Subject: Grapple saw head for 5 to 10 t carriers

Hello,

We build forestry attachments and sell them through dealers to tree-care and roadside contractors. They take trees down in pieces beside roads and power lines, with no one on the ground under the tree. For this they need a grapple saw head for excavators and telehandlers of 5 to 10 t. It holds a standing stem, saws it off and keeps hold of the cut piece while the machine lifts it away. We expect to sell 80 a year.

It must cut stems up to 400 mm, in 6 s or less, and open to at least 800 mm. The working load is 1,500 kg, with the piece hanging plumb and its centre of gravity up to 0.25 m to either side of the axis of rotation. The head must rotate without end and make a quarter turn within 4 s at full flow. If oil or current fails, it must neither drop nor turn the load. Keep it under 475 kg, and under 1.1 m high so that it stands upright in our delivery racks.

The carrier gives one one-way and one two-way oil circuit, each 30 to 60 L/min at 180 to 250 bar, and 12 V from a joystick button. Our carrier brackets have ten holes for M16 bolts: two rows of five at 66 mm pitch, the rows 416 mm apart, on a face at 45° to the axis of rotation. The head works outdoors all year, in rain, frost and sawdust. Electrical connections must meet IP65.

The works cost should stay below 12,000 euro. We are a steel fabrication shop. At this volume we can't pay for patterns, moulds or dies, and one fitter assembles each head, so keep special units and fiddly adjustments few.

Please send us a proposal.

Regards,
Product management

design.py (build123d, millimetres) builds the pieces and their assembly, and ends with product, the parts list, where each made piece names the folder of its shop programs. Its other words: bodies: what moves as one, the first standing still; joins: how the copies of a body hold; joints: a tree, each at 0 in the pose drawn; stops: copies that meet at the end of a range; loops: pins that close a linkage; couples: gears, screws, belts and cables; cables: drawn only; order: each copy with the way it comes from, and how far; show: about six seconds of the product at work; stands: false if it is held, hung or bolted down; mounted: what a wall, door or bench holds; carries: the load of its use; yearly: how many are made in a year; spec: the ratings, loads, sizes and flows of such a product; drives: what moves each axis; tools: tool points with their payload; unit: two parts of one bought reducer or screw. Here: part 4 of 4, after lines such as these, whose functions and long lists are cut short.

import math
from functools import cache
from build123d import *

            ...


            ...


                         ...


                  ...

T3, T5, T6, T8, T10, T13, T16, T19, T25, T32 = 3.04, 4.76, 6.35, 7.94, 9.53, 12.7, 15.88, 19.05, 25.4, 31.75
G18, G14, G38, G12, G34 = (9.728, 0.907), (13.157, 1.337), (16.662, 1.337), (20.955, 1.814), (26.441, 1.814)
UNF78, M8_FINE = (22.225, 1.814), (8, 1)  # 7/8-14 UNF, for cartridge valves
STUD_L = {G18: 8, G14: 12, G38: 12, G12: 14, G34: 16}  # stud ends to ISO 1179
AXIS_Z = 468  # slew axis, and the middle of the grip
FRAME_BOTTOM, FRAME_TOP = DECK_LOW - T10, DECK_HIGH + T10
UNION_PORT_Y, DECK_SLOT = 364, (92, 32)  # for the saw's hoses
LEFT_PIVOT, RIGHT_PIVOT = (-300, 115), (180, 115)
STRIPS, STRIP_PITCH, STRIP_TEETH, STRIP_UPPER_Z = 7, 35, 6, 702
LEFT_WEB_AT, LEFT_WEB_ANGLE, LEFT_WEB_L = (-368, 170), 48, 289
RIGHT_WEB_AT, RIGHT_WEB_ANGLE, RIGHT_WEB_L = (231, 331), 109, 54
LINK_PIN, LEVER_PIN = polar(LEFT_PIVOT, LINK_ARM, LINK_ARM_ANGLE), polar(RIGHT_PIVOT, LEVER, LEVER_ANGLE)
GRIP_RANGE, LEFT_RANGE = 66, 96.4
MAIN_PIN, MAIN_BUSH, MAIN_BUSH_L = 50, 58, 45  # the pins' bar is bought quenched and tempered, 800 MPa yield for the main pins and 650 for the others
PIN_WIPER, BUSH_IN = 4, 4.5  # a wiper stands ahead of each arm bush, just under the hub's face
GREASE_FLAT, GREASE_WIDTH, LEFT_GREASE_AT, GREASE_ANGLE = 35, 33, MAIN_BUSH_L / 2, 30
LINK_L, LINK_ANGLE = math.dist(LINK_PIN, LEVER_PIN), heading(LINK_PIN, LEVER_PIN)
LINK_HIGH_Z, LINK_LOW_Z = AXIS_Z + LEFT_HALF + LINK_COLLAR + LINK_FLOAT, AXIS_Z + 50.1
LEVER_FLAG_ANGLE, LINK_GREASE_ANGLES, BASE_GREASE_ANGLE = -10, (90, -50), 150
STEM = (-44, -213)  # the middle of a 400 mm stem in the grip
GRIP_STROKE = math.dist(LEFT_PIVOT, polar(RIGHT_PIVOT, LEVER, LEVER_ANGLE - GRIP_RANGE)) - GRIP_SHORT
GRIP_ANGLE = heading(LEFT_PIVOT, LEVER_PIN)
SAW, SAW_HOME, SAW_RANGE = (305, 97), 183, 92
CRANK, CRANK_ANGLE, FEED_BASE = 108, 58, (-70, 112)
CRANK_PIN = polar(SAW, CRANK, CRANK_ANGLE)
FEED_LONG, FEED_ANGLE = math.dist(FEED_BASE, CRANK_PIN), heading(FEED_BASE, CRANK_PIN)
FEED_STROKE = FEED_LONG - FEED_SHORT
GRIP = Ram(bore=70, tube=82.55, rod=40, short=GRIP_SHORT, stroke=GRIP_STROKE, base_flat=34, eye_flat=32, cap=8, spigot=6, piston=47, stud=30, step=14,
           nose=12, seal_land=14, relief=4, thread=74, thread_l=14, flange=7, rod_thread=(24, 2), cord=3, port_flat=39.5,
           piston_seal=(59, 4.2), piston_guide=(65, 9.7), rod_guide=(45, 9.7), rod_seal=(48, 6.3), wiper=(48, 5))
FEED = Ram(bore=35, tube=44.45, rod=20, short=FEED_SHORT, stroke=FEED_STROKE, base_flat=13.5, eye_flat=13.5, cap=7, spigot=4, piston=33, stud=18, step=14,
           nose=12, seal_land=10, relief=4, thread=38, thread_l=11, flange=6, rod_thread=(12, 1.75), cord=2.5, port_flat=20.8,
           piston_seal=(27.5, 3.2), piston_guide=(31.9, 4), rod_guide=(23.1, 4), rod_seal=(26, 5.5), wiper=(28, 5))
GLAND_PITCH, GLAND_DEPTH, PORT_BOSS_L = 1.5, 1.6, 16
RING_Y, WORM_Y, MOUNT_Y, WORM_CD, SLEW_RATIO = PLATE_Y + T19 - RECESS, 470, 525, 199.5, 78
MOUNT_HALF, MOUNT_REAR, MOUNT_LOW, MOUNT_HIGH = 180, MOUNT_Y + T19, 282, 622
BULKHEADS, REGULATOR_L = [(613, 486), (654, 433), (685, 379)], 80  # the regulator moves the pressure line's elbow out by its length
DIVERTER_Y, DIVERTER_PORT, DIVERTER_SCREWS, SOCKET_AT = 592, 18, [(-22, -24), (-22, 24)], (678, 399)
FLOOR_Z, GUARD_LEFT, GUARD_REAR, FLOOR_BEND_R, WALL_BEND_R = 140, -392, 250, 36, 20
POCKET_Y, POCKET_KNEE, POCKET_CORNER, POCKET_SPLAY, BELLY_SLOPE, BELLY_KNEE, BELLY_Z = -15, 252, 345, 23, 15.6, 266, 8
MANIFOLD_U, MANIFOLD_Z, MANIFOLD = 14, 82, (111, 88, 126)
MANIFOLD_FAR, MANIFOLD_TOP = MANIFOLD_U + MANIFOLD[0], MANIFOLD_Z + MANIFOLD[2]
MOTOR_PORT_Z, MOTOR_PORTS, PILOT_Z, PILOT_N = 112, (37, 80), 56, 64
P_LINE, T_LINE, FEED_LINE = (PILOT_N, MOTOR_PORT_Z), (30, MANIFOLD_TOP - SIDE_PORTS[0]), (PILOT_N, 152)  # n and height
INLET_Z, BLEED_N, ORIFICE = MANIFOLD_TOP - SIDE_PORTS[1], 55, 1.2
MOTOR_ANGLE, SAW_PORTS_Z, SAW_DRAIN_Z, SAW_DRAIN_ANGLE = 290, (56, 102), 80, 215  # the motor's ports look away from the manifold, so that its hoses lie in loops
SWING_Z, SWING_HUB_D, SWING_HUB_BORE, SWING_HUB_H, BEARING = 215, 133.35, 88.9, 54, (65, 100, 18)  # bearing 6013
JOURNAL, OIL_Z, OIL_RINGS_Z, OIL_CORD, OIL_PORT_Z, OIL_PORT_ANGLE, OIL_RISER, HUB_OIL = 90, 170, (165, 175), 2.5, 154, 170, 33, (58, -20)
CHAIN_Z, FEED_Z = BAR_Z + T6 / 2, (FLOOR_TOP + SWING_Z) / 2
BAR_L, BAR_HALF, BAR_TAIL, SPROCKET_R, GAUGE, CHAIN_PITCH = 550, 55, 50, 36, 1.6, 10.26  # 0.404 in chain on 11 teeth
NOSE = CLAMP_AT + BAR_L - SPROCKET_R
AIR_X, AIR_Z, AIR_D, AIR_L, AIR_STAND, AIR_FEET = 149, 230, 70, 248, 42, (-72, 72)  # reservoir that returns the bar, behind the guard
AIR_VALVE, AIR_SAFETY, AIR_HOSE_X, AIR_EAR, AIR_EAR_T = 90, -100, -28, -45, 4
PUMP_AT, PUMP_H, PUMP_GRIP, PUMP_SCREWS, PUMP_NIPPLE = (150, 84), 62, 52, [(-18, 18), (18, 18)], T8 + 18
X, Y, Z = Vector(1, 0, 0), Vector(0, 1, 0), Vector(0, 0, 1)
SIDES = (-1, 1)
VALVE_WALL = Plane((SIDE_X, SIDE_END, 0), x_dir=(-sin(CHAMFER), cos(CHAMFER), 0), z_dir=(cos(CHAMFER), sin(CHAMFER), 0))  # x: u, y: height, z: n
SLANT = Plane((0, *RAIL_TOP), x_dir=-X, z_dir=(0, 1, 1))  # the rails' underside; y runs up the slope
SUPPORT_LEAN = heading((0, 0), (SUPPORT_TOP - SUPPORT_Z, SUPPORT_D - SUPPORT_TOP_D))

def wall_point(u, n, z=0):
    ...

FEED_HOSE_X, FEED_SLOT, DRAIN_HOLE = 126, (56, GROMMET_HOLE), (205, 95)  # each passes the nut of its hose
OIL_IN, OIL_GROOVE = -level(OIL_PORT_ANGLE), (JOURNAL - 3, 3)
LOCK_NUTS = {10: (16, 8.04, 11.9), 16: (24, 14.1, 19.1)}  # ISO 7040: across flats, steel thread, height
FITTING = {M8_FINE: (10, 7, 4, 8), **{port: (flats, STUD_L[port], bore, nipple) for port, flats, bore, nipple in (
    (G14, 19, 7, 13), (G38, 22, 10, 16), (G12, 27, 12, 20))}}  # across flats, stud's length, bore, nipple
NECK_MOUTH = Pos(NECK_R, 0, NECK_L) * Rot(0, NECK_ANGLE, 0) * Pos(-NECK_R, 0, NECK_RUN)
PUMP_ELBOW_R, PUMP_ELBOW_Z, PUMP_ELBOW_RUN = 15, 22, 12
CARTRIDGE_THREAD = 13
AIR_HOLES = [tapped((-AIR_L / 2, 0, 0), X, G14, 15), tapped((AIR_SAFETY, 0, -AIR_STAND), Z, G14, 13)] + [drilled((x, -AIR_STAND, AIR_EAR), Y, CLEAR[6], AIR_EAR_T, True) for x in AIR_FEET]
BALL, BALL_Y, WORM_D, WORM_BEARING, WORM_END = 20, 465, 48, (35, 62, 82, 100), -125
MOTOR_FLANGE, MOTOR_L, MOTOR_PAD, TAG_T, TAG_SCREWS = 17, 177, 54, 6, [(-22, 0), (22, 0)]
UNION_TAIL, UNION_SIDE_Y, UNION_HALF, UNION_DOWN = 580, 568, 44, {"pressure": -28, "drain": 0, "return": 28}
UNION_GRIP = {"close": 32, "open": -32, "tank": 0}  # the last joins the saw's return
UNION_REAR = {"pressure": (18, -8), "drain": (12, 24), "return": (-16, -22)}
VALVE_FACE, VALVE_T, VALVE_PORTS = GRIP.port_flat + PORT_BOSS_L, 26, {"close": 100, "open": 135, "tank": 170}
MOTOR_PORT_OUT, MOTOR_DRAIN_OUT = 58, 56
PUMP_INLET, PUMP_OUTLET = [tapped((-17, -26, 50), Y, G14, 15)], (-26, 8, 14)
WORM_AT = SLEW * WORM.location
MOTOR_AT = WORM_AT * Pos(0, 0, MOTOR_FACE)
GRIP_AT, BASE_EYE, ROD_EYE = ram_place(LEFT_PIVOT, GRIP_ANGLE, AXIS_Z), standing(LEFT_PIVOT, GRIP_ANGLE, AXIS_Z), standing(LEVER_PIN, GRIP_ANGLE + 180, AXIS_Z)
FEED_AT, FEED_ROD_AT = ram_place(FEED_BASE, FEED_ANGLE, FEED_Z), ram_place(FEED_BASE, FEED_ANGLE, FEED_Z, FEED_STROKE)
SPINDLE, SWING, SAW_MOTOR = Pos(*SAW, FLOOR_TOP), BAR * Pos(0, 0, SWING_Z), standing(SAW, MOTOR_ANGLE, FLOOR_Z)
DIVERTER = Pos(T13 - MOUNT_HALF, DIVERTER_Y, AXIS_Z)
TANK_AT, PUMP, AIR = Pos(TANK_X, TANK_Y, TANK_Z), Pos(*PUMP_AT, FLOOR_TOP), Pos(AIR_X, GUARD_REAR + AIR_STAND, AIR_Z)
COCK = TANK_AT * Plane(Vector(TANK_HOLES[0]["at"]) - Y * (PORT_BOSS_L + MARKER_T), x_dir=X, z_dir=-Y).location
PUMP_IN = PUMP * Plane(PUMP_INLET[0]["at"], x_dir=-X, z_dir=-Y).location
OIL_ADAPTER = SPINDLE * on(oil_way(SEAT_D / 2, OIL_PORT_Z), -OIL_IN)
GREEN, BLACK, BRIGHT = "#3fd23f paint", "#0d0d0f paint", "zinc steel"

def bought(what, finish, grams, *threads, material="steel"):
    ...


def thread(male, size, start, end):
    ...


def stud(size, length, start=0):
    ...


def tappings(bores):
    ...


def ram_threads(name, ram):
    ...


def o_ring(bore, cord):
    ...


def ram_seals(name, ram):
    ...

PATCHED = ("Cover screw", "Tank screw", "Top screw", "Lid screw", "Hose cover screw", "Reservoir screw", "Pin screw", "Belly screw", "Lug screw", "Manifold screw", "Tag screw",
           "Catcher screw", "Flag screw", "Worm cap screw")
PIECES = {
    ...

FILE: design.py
    "Air reservoir": bought("air reservoir 0.75 L, 16 bar, G1/4, with feet and tyre valve", BLACK, 740, *tappings(AIR_HOLES)),
    "Safety valve": bought("air safety valve G1/4, 15 bar", "brass", 45, stud(G14, 10), material="brass"),
    "Feed valve": bought("cartridge pressure reducing and relieving valve, three ports, cavity C-10-3, set to 40 bar", BRIGHT, 210, stud(UNF78, CARTRIDGE_THREAD - 2.2, -2.2)),
    "Relief valve": bought("cartridge relief valve with anti-cavitation check, cavity C-10-2, set to 250 bar", BRIGHT, 190, stud(UNF78, CARTRIDGE_THREAD - 2.2, -2.2)),
    "Bulkhead": bought("bulkhead union 15L, M22x1.5", BRIGHT, 130, stud((22, 1.5), T13 + 22), stud((22, 1.5), 14, 24)),
    "Bulkhead nut": bought("bulkhead lock nut M22x1.5", BRIGHT, 25, thread(False, (22, 1.5), (0, 0, 0), (0, 0, 8))),
    "Swivel elbow": bought("swivel elbow 15L, 90 degrees", BRIGHT, 100, thread(False, (22, 1.5), (0, 0, 13), (0, 0, 25))),
    "Return adapter": bought("straight swivel adapter 15L", BRIGHT, 110, thread(False, (22, 1.5), (0, 0, 13), (0, 0, 25))),
    "Flow regulator": bought("inline pressure-compensated flow regulator 15L, 250 bar, set to 60 L/min within 5 %", BRIGHT, 600, thread(False, (22, 1.5), (0, 0, 13), (0, 0, 25)), stud((22, 1.5), 14, REGULATOR_L + 24)),
    # Studs, plugs and banjos come with their seals or sealing washers, which are not drawn
    **{name: bought(what, BRIGHT, grams, stud(port, FITTING[port][1])) for name, what, port, grams in (
        ("Large adapter", "hose adapter G1/2", G12, 68), ("Small adapter", "hose adapter G1/4", G14, 30), ("Oil adapter", "hose adapter M8x1", M8_FINE, 8),
        ("Feed throttle", f"hose adapter G1/4 with one-way {ORIFICE} mm orifice disc", G14, 30), ("Pump elbow", "adjustable hose elbow G1/4, 90 degrees", G14, 45))},
    **{name: bought(f"screw plug {size} with collar and captive NBR seal, ISO 1179 form E, 400 bar", BRIGHT, grams, stud(port, STUD_L[port])) for name, size, port, grams in (
        ("Manifold plug", "G1/4", G14, 21), ("Blanking plug", "G1/8", G18, 8))},
    "Bleed jet": bought(f"orifice screw M8x8, {ORIFICE} mm bore", "steel", 5, stud(8, 8)),
    "Drain plug": bought("drain adapter G1/4 with blanking nut", BRIGHT, 45, stud(G14, 15)), "Tank cock": bought("angle cock G1/4", BRIGHT, 60, stud(G14, 14)),
    "Filler neck": bought("long bend G3/4, 45 degrees, male and female", BRIGHT, 230, stud(G34, STUD_L[G34]), thread(False, G34, NECK_MOUTH.position, (NECK_MOUTH * Pos(0, 0, -20)).position)),
    "Filler plug": bought("filler plug G3/4 with one-way air vent", "black plastic", 20, stud(G34, 12), material="PA6"),
    "Sight glass": bought("oil sight glass G3/8", "brass", 28, stud(G38, 9), material="brass"),
    "Marker ring": bought("port marker ring G1/4", "red plastic", 2, material="PA6"),
    "Banjo": bought("banjo fitting G1/4", BRIGHT, 90), "Banjo bolt": bought("banjo bolt G1/4", BRIGHT, 55, stud(G14, STUD_L[G14], PILOT_Z - 10 - MANIFOLD_Z)),
    "Valve banjo bolt": bought("banjo bolt G3/8", BRIGHT, 70, stud(G38, STUD_L[G38], -VALVE_T)),
    **{name: bought("grease nipple DIN 71412 M6", BRIGHT, 3, stud(6, 5.5)) for name in ("Worm nipple", "Hub nipple", "Eye nipple")},
    **ram_seals("Grip", GRIP), **ram_seals("Feed", FEED), "Oil seal": o_ring(JOURNAL, OIL_CORD),
    "Pin wiper": bought(f"polyurethane pivot pin wiper seal {MAIN_PIN} x {MAIN_BUSH} x {PIN_WIPER}", "#1559a8 plastic", 3, material="TPU"),
    "Pivot shims": bought("pack of pivot pin shims 50 x 75, 0.2 to 1 mm", BRIGHT, 38), "Sprocket shims": bought("pack of keyed arbor shims, 20 mm bore, 0.1 to 1 mm", "steel", 9),
    **{name: bought(f"lock nut ISO 7040 M{d}, class 10", BRIGHT, grams, thread(False, d, (0, 0, 0), (0, 0, LOCK_NUTS[d][2]))) for name, d, grams in (
        ("Adapter nut", 16, 40), ("Foot nut", 16, 40), ("Guard nut", 10, 12))},
    # Screws are of class 10.9, washers 300 HV. Other screws without a lock nut go in with liquid thread locker, as do pistons and glands; the tension screw is locked by the bar's clamp
    **{name: {"bought": f"{size} with thread lock patch DIN 267-27" if name in PATCHED else size, **({} if size.startswith(("ISO2338", "DIN6799")) else {"finish": BRIGHT})} for name, size in {
        "Adapter bolt": "ISO4017 M16x60", "Adapter washer": "ISO7089 M16", "Base bolt": "ISO4017 M16x65", "Ring bolt": "ISO4017 M16x45", "Foot bolt": "ISO4017 M16x45", "Foot washer": "ISO7089 M16",
        "Diverter screw": "ISO4762 M8x25", "Worm cap screw": "ISO4762 M8x20", "Slew motor screw": "ISO4762 M12x35", "Slew valve screw": "ISO4762 M8x45",
        "Union screw": "ISO4762 M10x25", "Cover screw": "ISO7380 M8x12", "Top screw": "ISO4017 M8x12", "Flag screw": "ISO4762 M8x20", "Pin screw": "ISO7380 M10x20", "Guard screw": "ISO4017 M10x40", "Lug screw": "ISO4017 M12x25",
        "Belly screw": "ISO7380 M10x20", "Lid screw": "ISO4017 M8x16", "Hose cover screw": "ISO7380 M6x10", "Reservoir screw": "ISO7380 M6x10", "Clinch nut": "CLINCH M6",
        "Manifold screw": "ISO4762 M8x16", "Box screw": "ISO7380 M6x16", "Spindle screw": "ISO4762 M10x35", "Saw motor screw": "ISO4762 M12x30", "Swing screw": "ISO4762 M8x25", "Bar peg": "ISO2338 8x20",
        "Swing dowel": "ISO2338 8x20", "Oil way plug": "ISO4026 M6x6",
        "Tension screw": "ISO4762 M6x30", "Clamp bolt": "ISO4017 M12x40", "Catcher screw": "ISO4762 M8x20", "E-clip": "DIN6799 12", "Tank screw": "ISO7380 M8x12", "Tag screw": "ISO4762 M6x14", "Pump screw": "ISO4762 M8x60"}.items()},
}
for name, planned in {**ram_threads("Grip", GRIP), **ram_threads("Feed", FEED)}.items():
    PIECES[name]["threads"] = planned


def copies(name, first, last=None):
    """Copies first to last of a piece; with one number, the first so many."""
    return [f"{name}-{k}" for k in (range(first, last + 1) if last else range(1, first + 1))]


def one(*names):
    return [f"{name}-1" for name in names]


def put(names, way=None, travel=60, **more):
    step = {"put": [names] if isinstance(names, str) else names, **more}
    return {**step, "from": list(way), "travel": travel} if way is not None else step


def group(name, *steps):
    return {"group": name, "steps": list(steps)}


def welds(piece, *others):
    return [[piece, other, "weld"] for other in others]


def ram_joins(name, base, tip, ports):
    return [*welds(f"{name} cap-1", base, f"{name} barrel-1"), *welds(f"{name} barrel-1", *ports), *welds(f"{name} rod-1", tip)]


def ram_steps(name, angle, base, tip, ports, bushes):
    """Barrel and rod are welded apart; gland and piston go on the rod, and the rod into the barrel."""
    out, key = level(angle), name.lower()
    pressed = [[put(bush, way, 50) for bush, way in eye_bushes] for eye_bushes in bushes]
    return [group(f"{key} gland", put(f"{name} gland-1"), put(f"{name} bore seal-1", -out, 40), put(f"{name} rod seal-1", out, 30), put(f"{name} wiper-1", out, 20),
                  put(copies(f"{name} rod guide", 2), in_place="wound")),
            group(f"{key} piston", put(f"{name} piston-1"), put(f"{name} piston seal-1", out, 30), put(copies(f"{name} piston guide", 2), in_place="wound")),
            group(f"{key} rod", put(f"{name} rod-1"), put(tip, out), *pressed[1], put(f"@{key} gland", -out, 330), put(f"@{key} piston", -out)),
            group(f"{key} cylinder", put(f"{name} barrel-1"), put(f"{name} cap-1", -out), put(base, -out), put(ports, level(angle + 90)), *pressed[0], put(f"@{key} rod", out, 300))]


U_WAY, N_WAY, UP_SLANT = VALVE_WALL.x_dir, VALVE_WALL.z_dir, SLANT.z_dir
SLEW_PARTS = one("Slew housing", "Slew inner ring", "Slew balls", "Slew gear ring", "Slew seal", "Race seal", "Worm", "Worm cap") + copies("Worm bearing", 2)
GRIP_STEPS = ram_steps("Grip", GRIP_ANGLE, "Base eye-1", "Rod eye-1", copies("Large port", 2), ([("Main bush-5", -Z), ("Main bush-6", Z)], [("Small bush-3", -Z), ("Small bush-4", Z)]))
FEED_STEPS = ram_steps("Feed", FEED_ANGLE, "Feed eye-1", "Feed eye-2", copies("Small port", 2), ([("Feed bush-1", Z)], [("Feed bush-2", Z)]))
GRIP_STEPS[-1]["steps"] += [put("Grip lock valve-1", level(GRIP_ANGLE + 90)), put(copies("Valve banjo bolt", 2) + ["Eye nipple-2"], level(GRIP_ANGLE + 90)),
                            put("Eye nipple-1", level(GRIP_ANGLE + BASE_GREASE_ANGLE))]
FEED_STEPS[-1]["steps"] += [put(copies("Small adapter", 2), level(FEED_ANGLE + 90))]
ORDER = [
    group("mount", put("Mount plate-1"), put("Right cheek-1", Y), put("Mount floor-1", -X), put("Left cheek-1", -X), put(copies("Mount rail", 2), UP_SLANT)),
    put("@mount"), put(copies("Union pad", 2), -Y),
    put(SLEW_PARTS, -Y), put(copies("Worm cap screw", 4), -X), put(copies("Worm nipple", 2), Z), put(copies("Nipple cap", 2), Z), put(copies("Base bolt", 16), Y, 80),
    put(one("Slew motor", "Slew motor shaft"), X), put(copies("Slew motor screw", 2), X, 40), put("Port tag-1", X), put(["Drain plug-1", *copies("Tag screw", 2)], X), put("Slew lock valve-1", Y), put(copies("Slew valve screw", 2), Y),
    put("Diverter-1", path=[[40, 0, 0], [0, 300, 150]]), put(copies("Diverter screw", 2), -X), put("Supply socket-1", -X),
    put(copies("Bulkhead", 3), X), put(copies("Bulkhead nut", 3), -X, 40),
    group("lower deck", put("Lower deck-1"), put(["Left boss-1", "Right boss-1", "Deck rib-1"], Z, 70), put("Guard lug-1", -Z)),
    group("upper deck", put("Upper deck-1"), put(["Left boss-2", "Right boss-2", "Deck rib-2"], -Z, 70)),
    group("frame", put("@lower deck"), put(one("Left web", "Right web") + copies("Column side", 2), Z), put("@upper deck", Z), put("Slew plate-1", Y), put("Column face-1", -Y), put(copies("Tooth strip", STRIPS), -Y),
          put(one("Union rotor", "Union sleeve"), path=[[0, -290, 0], [450, 0, 0]]), put(copies("Union screw", 4), path=[[0, -200, 0], [450, 0, 0]])),
    put("@frame", -Y, 200), put(copies("Ring bolt", 16), path=[[0, -50, 0], [30, -110, 0], [600, 0, 0]]), put("Deck grommet-1", -Z, 20),
    put(copies("Guard screw", 5), path=[[0, 0, 105], [0, -50, 0], [600, 0, 0]]),
    group("support", put("Support foot-1"), put("Support face-1", Z), put(copies("Support side", 2), Z), put("Support back-1", Z, 340), put("Support cap-1", Z), put(copies("Tooth strip", STRIPS + 1, 2 * STRIPS), -Y)),
    put("@support", Z), put(copies("Foot bolt", 4), -Z), put(copies("Foot washer", 4), Z, 40), put(copies("Foot nut", 4), Z, 40), put("Load plate-1", (0, cos(SUPPORT_LEAN), sin(SUPPORT_LEAN))),
    group("right arm", put("Right arm plate-1"), put("Right hub-1", Z), put("Lever boss-1", Z), put("Lever boss-2", Z), put("Right arm plate-2", Z), put("Grease guard-3", level(GREASE_ANGLE)),
          put("Main bush-3", -Z), put("Main bush-4", Z), put("Pin wiper-3", -Z), put("Pin wiper-4", Z), put("Hub nipple-3", level(GREASE_ANGLE))),
    put("@right arm", path=[[400, -40, 0]]), put(copies("Thrust washer", 3, 4), X, 100), put(copies("Pivot shims", 3, 4), X, 100),
    group("right pin", put("Main pin-2"), put("Pin flag-2", Z)), put("@right pin", path=[[0, 0, 322], [300, 0, 0]]), put("Flag screw-2", Z),
    *GRIP_STEPS, put("@grip cylinder", path=[list(level(GRIP_ANGLE - 90) * 36), list(level(GRIP_ANGLE) * -600)]),
    group("link", put("Link-1"), put(copies("Small bush", 2), Z), *[put(f"Eye nipple-{k}", level(LINK_ANGLE + a)) for k, a in enumerate(LINK_GREASE_ANGLES, 3)]),
    group("left arm", put("Left arm plate-1"), put("Link post-1", Z), put("Left arm plate-2", Z), put("Left hub-1", -Z), put("Left hub-2", Z), put(copies("Grease guard", 2), level(GREASE_ANGLE)),
          put("Main bush-1", -Z), put("Main bush-2", Z), put("Pin wiper-1", -Z), put("Pin wiper-2", Z), put(copies("Hub nipple", 2), level(GREASE_ANGLE)),
          put("Link pin-1", Z, 90), put("@link", Z), put("Pin cap-1", Z), put("Pin screw-1", Z)),
    put("@left arm", -level(LINK_ANGLE), 620), put(copies("Thrust washer", 2), -Y, 200), put(copies("Pivot shims", 2), -Y, 200),
    group("left pin", put("Main pin-1"), put("Pin flag-1", Z)), put("@left pin", Z, 340), put("Flag screw-1", Z),
    group("lever pin", put("Lever pin-1"), put("Pin flag-3", Z)), put("@lever pin", Z, 300), put("Flag screw-3", Z), put("Pin cap-2", -X, 100), put("Pin screw-2", -Z),
    put("Left cover-1", level(LEFT_WEB_ANGLE + 90)), put(copies("Cover screw", 4), level(LEFT_WEB_ANGLE + 90), 20), put("Right cover-1", level(RIGHT_WEB_ANGLE - 90)),
    put(copies("Cover screw", 5, 7), level(RIGHT_WEB_ANGLE - 90), 20), put("Top cover-1", Z, 20), put(copies("Top screw", 3), Z, 20),
    group("manifold", put("Manifold-1"), put(copies("Large adapter", 2), -N_WAY), put(one("Feed valve", "Relief valve"), Z, 80), put("Bleed jet-1", N_WAY),
          put(["Manifold plug-2", "Blanking plug-2"], N_WAY), put("Manifold plug-1", -Z), put("Blanking plug-1", -U_WAY)),
    group("valve cover", put("Valve cover-1"), put(copies("Clinch nut", 2), N_WAY, 20)), group("reservoir", put("Air reservoir-1"), put("Small adapter-3", -X), put("Safety valve-1", -Z)),
    group("spindle", put("Spindle-1"), put("Oil way plug-1", -Z), put("Oil adapter-1", -OIL_IN), put("Oil seal-1", Z, 70), put("Oil seal-2", Z, 70)),
    group("hub", put("Swing hub-1"), put("Oil way plug-2", level(SAW_HOME + HUB_OIL[1])), put(copies("Swing dowel", 2), Z),
          put(one("Bearing inner ring", "Bearing outer ring"), Z), put(["Bearing inner ring-2", "Bearing outer ring-2"], Z)),
    group("slide", put("Bar slide-1"), put("Bar peg-1", Z)),
    group("swing plate", put("Swing plate-1"), put("Tension lug-1", level(SAW_HOME)), put("Feed post-2", -Z)),
    group("tank", put("Tank tube-1"), put("Tank end-1", -X), put("Tank end-2", X), put("Small port-3", -Y), put(["Large port-3", "Filler port-1"], Y), put("Sight glass-1", Y),
          put("Marker ring-1", -Y), put("Tank cock-1", -Y)),
    group("pump", put("Oil pump-1"), put("Pump elbow-1", -Y)),
    *FEED_STEPS,
    group("guard", put("Guard floor-1"), put("Seat ring-1", -Z), put(one("Feed post", "Guard lip"), Z), put("Guard back-1", Y), put("Corner wall-1", X, 200), put("Pocket front-1", -Z, 150),
          put("Skid-1", -Y), put(copies("Belly lug", 5), -Z, 160), put("Valve fin-1", N_WAY),
          put("@manifold", N_WAY, 200), put(copies("Manifold screw", 3), -N_WAY, 25), put(copies("Large adapter", 3, 4) + one("Feed throttle"), U_WAY), put(one("Feed grommet", "Drain grommet", "Air grommet"), Y, 14),
          put("Pilot grommet-1", N_WAY, 14), put("Banjo-1", -Z), put("Banjo bolt-1", -Z), put("@valve cover", -U_WAY, 120), put(copies("Cover screw", 8, 9), -Z, 20), put(copies("Box screw", 2), -N_WAY, 20),
          put("@spindle", Z, 180), put(copies("Spindle screw", 6), Z), put("@hub", Z, 140), put("Circlip-1", Z, 80),
          put(one("Saw motor", "Saw motor shaft"), -Z, 270), put(copies("Saw motor screw", 2), -Z),
          put("@tank", Z, 200), put(copies("Tank screw", 4), Z, 20), put("Filler neck-1", Y), put("Filler plug-1", Y + Z), put("@pump", Z), put(copies("Pump screw", 2), Z, 80),
          put("@feed cylinder", Z, 180), put("E-clip-1", X, 12), put("@swing plate", Z, 120), put(copies("Swing screw", 6), Z), put("E-clip-2", -X, 30),
          put("@slide", Z), put("Tension screw-1", level(SAW_HOME)), put("Sprocket shims-1", Z), put("Sprocket-1", Z), put(one("Guide bar", "Nose wheel"), Z, 25), put("Saw chain-1", in_place="wound"),
          put("Bar clamp-1", Z), put(copies("Clamp bolt", 2), Z), put("Chain catcher-1", path=[[0, 0, 14], [0, -150, 0]]), put("Catcher screw-1", Z),
          put("Belly-1", -Z, 160), put(copies("Belly screw", 3), -Z), put(copies("Belly screw", 4, 5), (-sin(BELLY_SLOPE), 0, -cos(BELLY_SLOPE)))),
    put("Saw lid-1", -Z), put(copies("Lid screw", 2), -Z), put("@guard", -Z, 200), put(copies("Guard nut", 5), -Z), put(copies("Lug screw", 3), -X),
    put("@reservoir", path=[[0, 15, 0], [0, 0, -260]]), put(copies("Reservoir screw", 2), Y, 160), put("Hose cover-1", -Z, 260), put(copies("Hose cover screw", 4), Y, 20),
    put("Adapter plate-1", UP_SLANT), put(copies("Adapter washer", 10), UP_SLANT), put(copies("Adapter bolt", 10), UP_SLANT, 70),
    *[put(copies(name, first + k, first + k + 4), path=[list(-UP_SLANT * 30), [x, 0, 0]]) for name, first in (("Adapter washer", 11), ("Adapter nut", 1)) for k, x in ((0, 120), (5, -120))],
    put("Flow regulator-1", X), put(copies("Swivel elbow", 2) + one("Return adapter"), X),
]
JOINS = [  # MAG fillets, and bevelled butts at the decks' tongues and the cylinders' caps; beads and the tongues' bevels are not drawn
    *welds("Mount plate-1", "Right cheek-1", "Left cheek-1", "Mount floor-1"), *welds("Right cheek-1", "Mount floor-1", "Mount rail-2"), *welds("Left cheek-1", "Mount floor-1", "Mount rail-1"),
    *welds("Lower deck-1", "Left boss-1", "Right boss-1", "Guard lug-1"), *welds("Upper deck-1", "Left boss-2", "Right boss-2"),
    *[join for deck in one("Lower deck", "Upper deck") for join in welds(deck, *one("Left web", "Right web", "Slew plate", "Column face"), *copies("Column side", 2))],
    *welds("Column face-1", *copies("Column side", 2), *copies("Tooth strip", STRIPS)),
    *[join for k, deck in enumerate(one("Lower deck", "Upper deck"), 1) for join in welds(f"Deck rib-{k}", deck, "Column side-1", "Slew plate-1")],
    *welds("Support face-1", "Support foot-1", "Support cap-1", *copies("Tooth strip", STRIPS + 1, 2 * STRIPS)),
    *[join for side in copies("Support side", 2) for join in welds(side, *one("Support foot", "Support face", "Support back", "Support cap"))],
    *[join for k in (1, 2) for join in welds(f"Left arm plate-{k}", f"Left hub-{k}", "Link post-1") + welds(f"Right arm plate-{k}", "Right hub-1", f"Lever boss-{k}")
      + welds(f"Left hub-{k}", f"Grease guard-{k}") + welds(f"Main pin-{k}", f"Pin flag-{k}")], *welds("Right hub-1", "Grease guard-3"), *welds("Lever pin-1", "Pin flag-3"),
    *ram_joins("Grip", "Base eye-1", "Rod eye-1", copies("Large port", 2)), *ram_joins("Feed", "Feed eye-1", "Feed eye-2", copies("Small port", 2)),
    *welds("Guard floor-1", *one("Seat ring", "Feed post", "Guard lip", "Guard back", "Corner wall", "Pocket front", "Skid")),
    *welds("Corner wall-1", *copies("Belly lug", 2)), *welds("Guard back-1", *copies("Belly lug", 3, 4)), *welds("Pocket front-1", "Belly lug-5"),
    *welds("Corner wall-1", "Valve fin-1", "Guard back-1", "Pocket front-1"), *welds("Swing plate-1", "Tension lug-1", "Feed post-2"), *welds("Tank tube-1", *copies("Tank end", 2), "Small port-3", "Large port-3", "Filler port-1"),
    *[[f"Main bush-{k + 1}", hub, "press"] for k, hub in enumerate(["Left hub-1", "Left hub-2", "Right hub-1", "Right hub-1", "Base eye-1", "Base eye-1"])],
    *[[f"Pin wiper-{k + 1}", hub, "press"] for k, hub in enumerate(["Left hub-1", "Left hub-2", "Right hub-1", "Right hub-1"])],
    *[[f"Small bush-{k + 1}", hub, "press"] for k, hub in enumerate(["Link-1", "Link-1", "Rod eye-1", "Rod eye-1"])],
    *[[f"{a}-{k}", b.format(k), "press"] for k in (1, 2) for a, b in (("Feed bush", "Feed eye-{}"), ("Bearing inner ring", "Spindle-1"), ("Bearing outer ring", "Swing hub-1"))],
    *[[f"Nipple cap-{k}", f"Worm nipple-{k}", "snap"] for k in (1, 2)], ["Link pin-1", "Link post-1", "press"], ["Bar peg-1", "Bar slide-1", "press"],
    *[[dowel, "Swing hub-1", "press"] for dowel in copies("Swing dowel", 2)],
    *[[nut, "Valve cover-1", "press"] for nut in copies("Clinch nut", 2)], *[[pad, "Mount plate-1", "glue"] for pad in copies("Union pad", 2)], ["Load plate-1", "Support back-1", "glue"],
]
BODIES = {
    "mount": one("Mount plate"),
    "worm": one("Worm", "Slew motor shaft"),
    "head": one("Slew gear ring", "Union rotor", "Lower deck", "Upper deck", "Slew plate", "Left web", "Right web", "Left cover", "Right cover", "Top cover", "Column face", "Guard lug",
                "Support foot", "Support face", "Support back", "Support cap", "Load plate", "Saw lid", "Guard floor", "Guard back", "Pocket front", "Corner wall", "Belly", "Guard lip", "Skid", "Seat ring",
                "Valve fin", "Valve cover", "Manifold", "Feed valve", "Relief valve", "Bleed jet", "Feed throttle", "Banjo", "Banjo bolt", "Spindle", "Saw motor", "Circlip", "Feed post", "E-clip",
                "Tank tube", "Tank cock", "Marker ring", "Filler plug", "Oil pump", "Air reservoir", "Hose cover", "Pilot grommet", "Drain grommet", "Feed grommet", "Deck grommet",
                "Air grommet", "Safety valve", "Sight glass", "Filler port", "Filler neck", "Pump elbow", "Oil adapter", "Oil way plug") + ["Small adapter-3", "Small port-3", "Large port-3"] + [c for name, count in {
                    "Union screw": 4, "Ring bolt": 16, "Cover screw": 9, "Top screw": 3, "Column side": 2, "Tooth strip": 2 * STRIPS, "Left boss": 2, "Right boss": 2, "Support side": 2, "Foot bolt": 4, "Foot nut": 4,
                    "Thrust washer": 4, "Main pin": 2, "Pin flag": 2, "Flag screw": 2, "Guard screw": 5, "Lug screw": 3, "Manifold screw": 3, "Large adapter": 4, "Box screw": 2, "Clinch nut": 2,
                    "Spindle screw": 6, "Saw motor screw": 2, "Bearing inner ring": 2, "Tank end": 2, "Tank screw": 4, "Pump screw": 2, "Guard nut": 5, "Lid screw": 2, "Hose cover screw": 4, "Reservoir screw": 2,
                    "Deck rib": 2, "Foot washer": 4, "Pivot shims": 4, "Belly lug": 5, "Belly screw": 5, "Manifold plug": 2, "Blanking plug": 2, "Oil seal": 2}.items() for c in copies(name, count)],
    "left arm": one("Link post", "Link pin", "Pin cap", "Pin screw") + [c for name in ("Left arm plate", "Left hub", "Grease guard", "Hub nipple", "Main bush", "Pin wiper") for c in copies(name, 2)],
    "right arm": one("Right hub", "Lever pin") + copies("Right arm plate", 2) + copies("Lever boss", 2) + copies("Main bush", 3, 4) + copies("Pin wiper", 3, 4)
                 + ["Grease guard-3", "Hub nipple-3", "Pin cap-2", "Pin screw-2", "Pin flag-3", "Flag screw-3"],
    "link": one("Link") + copies("Small bush", 2) + copies("Eye nipple", 3, 4),
    "grip barrel": one("Base eye", "Grip cap", "Grip barrel", "Grip gland", "Grip lock valve", "Eye nipple", "Grip rod seal", "Grip wiper", "Grip bore seal") + copies("Main bush", 5, 6) + copies("Large port", 2) + copies("Valve banjo bolt", 2) + copies("Grip rod guide", 2),
    "grip rod": one("Grip piston", "Grip rod", "Rod eye", "Grip piston seal") + copies("Grip piston guide", 2) + copies("Small bush", 3, 4) + ["Eye nipple-2"],
    "bar": one("Swing hub", "Swing plate", "Tension lug", "Bar slide", "Bar peg", "Tension screw", "Guide bar", "Saw chain", "Bar clamp")
           + copies("Bearing outer ring", 2) + copies("Swing screw", 6) + copies("Clamp bolt", 2) + copies("Swing dowel", 2) + ["Feed post-2", "E-clip-2", "Oil way plug-2"],
    "sprocket": one("Saw motor shaft", "Sprocket shims", "Sprocket", "Chain catcher", "Catcher screw"),
    "nose wheel": one("Nose wheel"),
    "feed barrel": one("Feed eye", "Feed bush", "Feed cap", "Feed barrel", "Feed gland", "Feed rod seal", "Feed wiper", "Feed bore seal") + copies("Small port", 2) + copies("Small adapter", 2) + copies("Feed rod guide", 2),
    "feed rod": one("Feed piston", "Feed rod", "Feed piston seal") + copies("Feed piston guide", 2) + ["Feed eye-2", "Feed bush-2"],
}


def hinge(name, base, at, axis=Z, moves=None, **more):
    return {"name": name, "type": "hinge", "on": base, "moves": moves or name, "at": list(at), "axis": list(axis), **more}


def line(d, *through, finish="black rubber"):
    """A hose, pipe or cable: each point is a body, a place and the way in which it runs there."""
    return {"d": d, "finish": finish, "through": [[body, [round(v, 1) for v in Vector(at)], [round(v, 3) for v in Vector(way).normalized()]] for body, at, way in through]}


def spot(place, *at):
    return (place * Pos(*at)).position


def from_bulkhead(k, duty, d, *between):
    x, z = UNION_REAR[duty]
    return line(d, ("mount", (MOUNT_HALF - T13 - 22, *BULKHEADS[k]), -X), *between, ("mount", (x, UNION_TAIL + 12, AXIS_Z + z), -Y))


def from_union(duty, d, *onward):
    x = UNION_DOWN[duty]
    return line(d, ("head", (x, UNION_PORT_Y, AXIS_Z - UNION_HALF - 18), -Z), ("head", (x, UNION_PORT_Y, FRAME_BOTTOM), -Z), *onward)


def at_manifold(port, way):
    return "head", wall_point(MANIFOLD_FAR + 18, *port), U_WAY * way


def at_feed(k):
    return "feed barrel", spot(FEED_AT, FEED.port_flat + PORT_BOSS_L + 18, 0, FEED.ports[k]), level(FEED_ANGLE - 90)


def round_sleeve(s):
    """From the diverter over or under the union's sleeve to its far side, so that the sleeve floats."""
    z, r, start = AXIS_Z + s * DIVERTER_PORT, 46, spot(DIVERTER, 76, 0, 0).X
    return line(14, *[("mount", (x, UNION_SIDE_Y, z + s * rise), way) for x, rise, way in (
        (start, 0, X), (start + r, r, s * Z), (start + 2 * r, 2 * r, X), (52, 2 * r, X), (52 + r, r, -s * Z), (52, 0, -X))])


def to_grip(duty, d, *between):
    return line(d, ("head", (-UNION_HALF - 18, UNION_PORT_Y, AXIS_Z + UNION_GRIP[duty]), -X), *[("head", at, way) for at, way in between],
                ("grip barrel", spot(GRIP_AT, VALVE_FACE + VALVE_T + 16, 0, VALVE_PORTS[duty]), -level(GRIP_ANGLE + 90)))


def to_motor(k, *between):
    """A hose from the manifold, round behind the motor and back to its port."""
    z, r = SAW_PORTS_Z[k] - FLOOR_Z, 62
    return line(19, ("head", wall_point(MOTOR_PORTS[k], -18, MOTOR_PORT_Z), -N_WAY), *[("head", at, way) for at, way in between],
                ("head", spot(SAW_MOTOR, -r, -MOTOR_PORT_OUT, z) - X * r, -Y), ("head", spot(SAW_MOTOR, 0, -MOTOR_PORT_OUT, z), level(MOTOR_ANGLE + 90)))


# Supplies, all from the carrier, whose safety lever cuts the pumps; the lock valves then hold grip and slew.
#   Saw circuit, one way, set on the carrier to 30 to 60 L/min at 180 to 250 bar: flow regulator, bulkheads, union, manifold, saw motor. The feed valve sends 40 bar through the throttle
#     to the rod side of the feed cylinder. When the saw stops, air at 10 to 13 bar on the base side returns the bar in 2.4 s, and the oil leaves by the bleed jet to tank.
#     The banjo's pilot line strokes the oil pump, which feeds the bar through its pivot. The motor's case has its own drain.
#   Grip and slew circuit, two ways, 250 bar: the diverter's ports in the left cheek; coil off, slew lock valve; coil on, union and grip lock valve,
#     so that a lost supply leaves the grip locked. The grip's shock valves spill into the saw's return.
#   12 V, 3 A, fused and switched by the joystick button: supply socket, two cores of 1.5 mm2, diverter coil. There is no sensor and no board.
CABLES = [
    from_bulkhead(0, "drain", 12, ("mount", (58, 638, 490), (-1, 0.1, 0))), from_bulkhead(1, "pressure", 19, ("mount", (82, 656, 444), (-1, 0, 0.2))), from_bulkhead(2, "return", 19),
    *[round_sleeve(s) for s in SIDES],
    line(14, ("mount", spot(DIVERTER, 20, -2, 52), Z), ("mount", (-140, 580, 610), (0.2, -0.15, 1)), ("mount", (-60, 545, 685), X), ("mount", spot(MOTOR_AT, 20, -MOTOR_PAD - 16, 46), X)),
    line(14, ("mount", spot(DIVERTER, 46, -2, 52), Z), ("mount", (-116, 590, 590), (0.2, 0, 1)), ("mount", (-45, 582, 650), X), ("mount", (205, 580, 650), X), ("mount", (308, 562, 613), (1, -0.15, 0)),
         ("mount", (353, 549, 657), (0, -0.25, 1)), ("mount", spot(MOTOR_AT, 34, -MOTOR_PAD - 16, 144), -X)),
    line(7, ("mount", (T13 + 6 - MOUNT_HALF, *SOCKET_AT), X), ("mount", spot(DIVERTER, 30, 62, -69), -Y)),
    from_union("pressure", 19, ("head", (-28, 366, 205), -Z), ("head", (65, 378, 112), X), ("head", (225, 372, 112), (1, -0.15, 0)), at_manifold(P_LINE, -1)),
    from_union("return", 19, ("head", (28, 364, 265), -Z), ("head", (103, 364, 190), X), ("head", (215, 350, 190), (1, -0.25, 0)), at_manifold(T_LINE, -1)),
    from_union("drain", 12, ("head", (0, 362, 215), -Z), ("head", (70, 345, 135), (1, -0.15, -0.4)), ("head", (165, 318, 100), (1, -0.45, -0.15)), ("head", (DRAIN_HOLE[0], GUARD_REAR + 6, DRAIN_HOLE[1]), -Y),
               ("head", (207, 199, 84), (0.2, -1, -0.5)), ("head", spot(SAW_MOTOR, *polar((0, 0), MOTOR_DRAIN_OUT, SAW_DRAIN_ANGLE), SAW_DRAIN_Z - FLOOR_Z), -level(MOTOR_ANGLE + SAW_DRAIN_ANGLE))),
    to_grip("close", 15, ((-150, 352, 498), (-1, -0.45, -0.05)), ((-218, 303, 482), (-1, -0.9, -0.3))), to_grip("open", 15, ((-135, 352, 438), (-1, -0.35, 0.05)), ((-188, 316, 452), (-1, -1, 0.35))),
    to_grip("tank", 12, ((-135, 340, AXIS_Z), (-1, -0.6, 0))),
    to_motor(0, ((320, 174, 95), (-1, 0.06, -0.52)), ((229, 196, 58), (-1, 0, -0.02))), to_motor(1, ((287, 197, 106), (-1, -0.05, -0.1)), ((229, 197, 102), -X)),
    line(12, at_manifold(FEED_LINE, 1), ("head", (235, 362, 155), -X), ("head", (150, 330, 168), (-0.7, -1, 0.2)), ("head", (FEED_HOSE_X, GUARD_REAR + 6, FEED_Z), -Y), at_feed(1)),
    line(8, ("head", spot(AIR, -AIR_L / 2 - 18, 0, 0), -X), ("head", (-24, 292, 206), (-0.3, -0.2, -1)), ("head", (AIR_HOSE_X, GUARD_REAR + 6, FEED_Z), -Y), at_feed(0)),
    line(10, ("head", wall_point(MOTOR_PORTS[0], PILOT_N - 42, PILOT_Z), -N_WAY), ("head", wall_point(MOTOR_PORTS[0], -30, PILOT_Z), -N_WAY), ("head", (362, 105, PILOT_Z), -Y),
         ("head", (295, 42, PILOT_Z + 6), -X), ("head", (200, 52, 74), (-1, 0.4, 0.15)), ("head", spot(PUMP, 0, 0, -PUMP_NIPPLE), Z)),
    line(6, ("head", spot(COCK, 0, 0, -14), Y), ("head", spot(TANK_AT, -40, -35, 6), (0.7, 1, -0.4)), ("head", spot(TANK_AT, 20, 0, -30), X)),  # weighted pick-up hose in the tank
    line(11, ("head", spot(COCK, 26, 0, 20), X), ("head", (-60, 22, 196), X), ("head", spot(PUMP_IN, PUMP_ELBOW_R + PUMP_ELBOW_RUN, 0, PUMP_ELBOW_Z + PUMP_ELBOW_R), X), finish="grey rubber"),
    line(6, ("head", spot(PUMP, *(Vector(PUMP_OUTLET) - X * 18)), -X), ("head", (85, 112, 156), (0, 1, -0.2)), ("head", (106, 133, 152), X), ("head", (150, 130, 152), (1, -0.3, 0)), ("head", spot(OIL_ADAPTER, 0, 0, 18), OIL_IN)),
]

product = {
    "name": "Forestry grapple saw head, 400 mm",
    "yearly": 80,
    "pieces": PIECES,
    "bodies": BODIES,
    "joins": JOINS,

    "joints": [
        hinge("slew", "mount", (0, BALL_Y, AXIS_Z), Y, "head"),
        hinge("worm", "mount", WORM_AT.position, X),
        hinge("right arm", "head", (*RIGHT_PIVOT, AXIS_Z), -Z, range=[0, GRIP_RANGE]),
        hinge("left arm", "head", (*LEFT_PIVOT, AXIS_Z), range=[0, LEFT_RANGE]),
        hinge("link", "left arm", (*LINK_PIN, LINK_HIGH_Z + T25 / 2)),
        hinge("grip barrel", "head", (*LEFT_PIVOT, AXIS_Z)),
        {"name": "grip rod", "type": "slide", "on": "grip barrel", "moves": "grip rod", "at": list((GRIP_AT * Pos(0, 0, GRIP.end)).position), "axis": list(level(GRIP_ANGLE)), "range": [0, GRIP_STROKE]},
        hinge("bar", "head", (*SAW, SWING_Z - BEARING[2]), range=[0, SAW_RANGE]),
        hinge("sprocket", "head", (*SAW, CHAIN_Z)),
        hinge("nose wheel", "bar", (*polar(SAW, NOSE, SAW_HOME), CHAIN_Z)),
        hinge("feed barrel", "head", (*FEED_BASE, FEED_Z)),
        {"name": "feed rod", "type": "slide", "on": "feed barrel", "moves": "feed rod", "at": list((FEED_AT * Pos(0, 0, FEED.end)).position), "axis": list(-level(FEED_ANGLE)), "range": [0, FEED_STROKE]},
    ],
    "stops": [{"joint": "grip rod", "at": 0, "between": one("Grip piston", "Grip cap")}, {"joint": "grip rod", "at": GRIP_STROKE, "between": one("Grip piston", "Grip gland")},
              {"joint": "feed rod", "at": 0, "between": one("Feed piston", "Feed gland")}, {"joint": "feed rod", "at": FEED_STROKE, "between": one("Feed piston", "Feed cap")}],
    "loops": [{"between": ["link", "right arm"], "at": [*LEVER_PIN, LINK_LOW_Z + T25 / 2], "axis": [0, 0, 1]},
              {"between": ["grip rod", "right arm"], "at": [*LEVER_PIN, AXIS_Z], "axis": [0, 0, 1]},
              {"between": ["feed rod", "bar"], "at": [*CRANK_PIN, FEED_Z], "axis": [0, 0, 1]}],
    "couples": [{"follows": "worm", "drive": "slew", "ratio": SLEW_RATIO, "between": ["Worm-1", "Slew gear ring-1"], "unit": True},
                {"follows": "nose wheel", "drive": "sprocket", "between": ["Nose wheel-1", "Sprocket-1"], "belt": "Saw chain-1"}],
    "drives": [{"joint": "slew", "by": ["Slew motor-1", "Slew motor shaft-1"], "rated": 4800, "peak": 9300, "speed": 29, "brake": True},  # 160 cc at 60 L/min; the brake is the self-locking worm and the lock valve
               {"joint": "grip rod", "by": ["Grip barrel-1", "Grip piston-1"], "rated": 69000, "peak": 96000, "speed": 130, "brake": True},  # 70 mm bore at 180 and 250 bar, 30 L/min; the brake is the lock valve
               {"joint": "feed rod", "by": ["Feed barrel-1", "Feed piston-1"], "rated": 1330, "peak": 1630, "speed": 80},  # 648 mm2 at 40 bar, less 962 mm2 of air at 13 and 10 bar
               {"joint": "sprocket", "by": ["Saw motor-1", "Saw motor shaft-1"], "rated": 17, "peak": 24, "speed": 60000}],  # 6 cc at 180 and 250 bar, 60 L/min
    "tools": [{"on": "Column face-1", "at": [*STEM, AXIS_Z], "payload_kg": 1500},  # held plumb; the slew turns it with its centre of gravity up to 0.33 m off the axis
              {"on": "Guide bar-1", "at": [*polar(SAW, NOSE + SPROCKET_R, SAW_HOME), CHAIN_Z], "payload_kg": 0}],
    "cables": CABLES,
    "order": ORDER,
    "show": [{"move": {"grip rod": 110}, "seconds": 0.9}, {"move": {"feed rod": 120, "sprocket": 3600}, "seconds": 1.6}, {"move": {"feed rod": 0}, "seconds": 1.8},
             {"move": {"slew": 40}, "seconds": 1.4}, {"move": {"grip rod": 0, "slew": 0}, "seconds": 1.4}],
    "stands": False,
    "mounted": ["Adapter plate-1"],
    "carries": [{"on": ["Column face-1", *copies("Left arm plate", 2), *copies("Right arm plate", 2)], "newtons": 14700}],
    "spec": {"grams": 411000, "volts": 12, "ip": 65,  # the IP number is that of the coil's plug
             "loads": [{"in": "Grip barrel-1", "bar": 250}, {"in": "Feed barrel-1", "bar": 40}, {"in": "Manifold-1", "bar": 250}, {"joint": "slew", "newton_metres": 4800}],
             "flows": [{"of": "hydraulic oil", "bar": 250, "in": list(wall_point(MANIFOLD_FAR - 3, *port)), "out": list(wall_point(u, 3, MOTOR_PORT_Z)), "bore": 10} for port, u in zip((P_LINE, T_LINE), MOTOR_PORTS)],
             "mates": [["Manifold-1", "G1/2"], ["Slew plate-1", "PCD 270"], ["Mount plate-1", "PCD 175"]]},
}
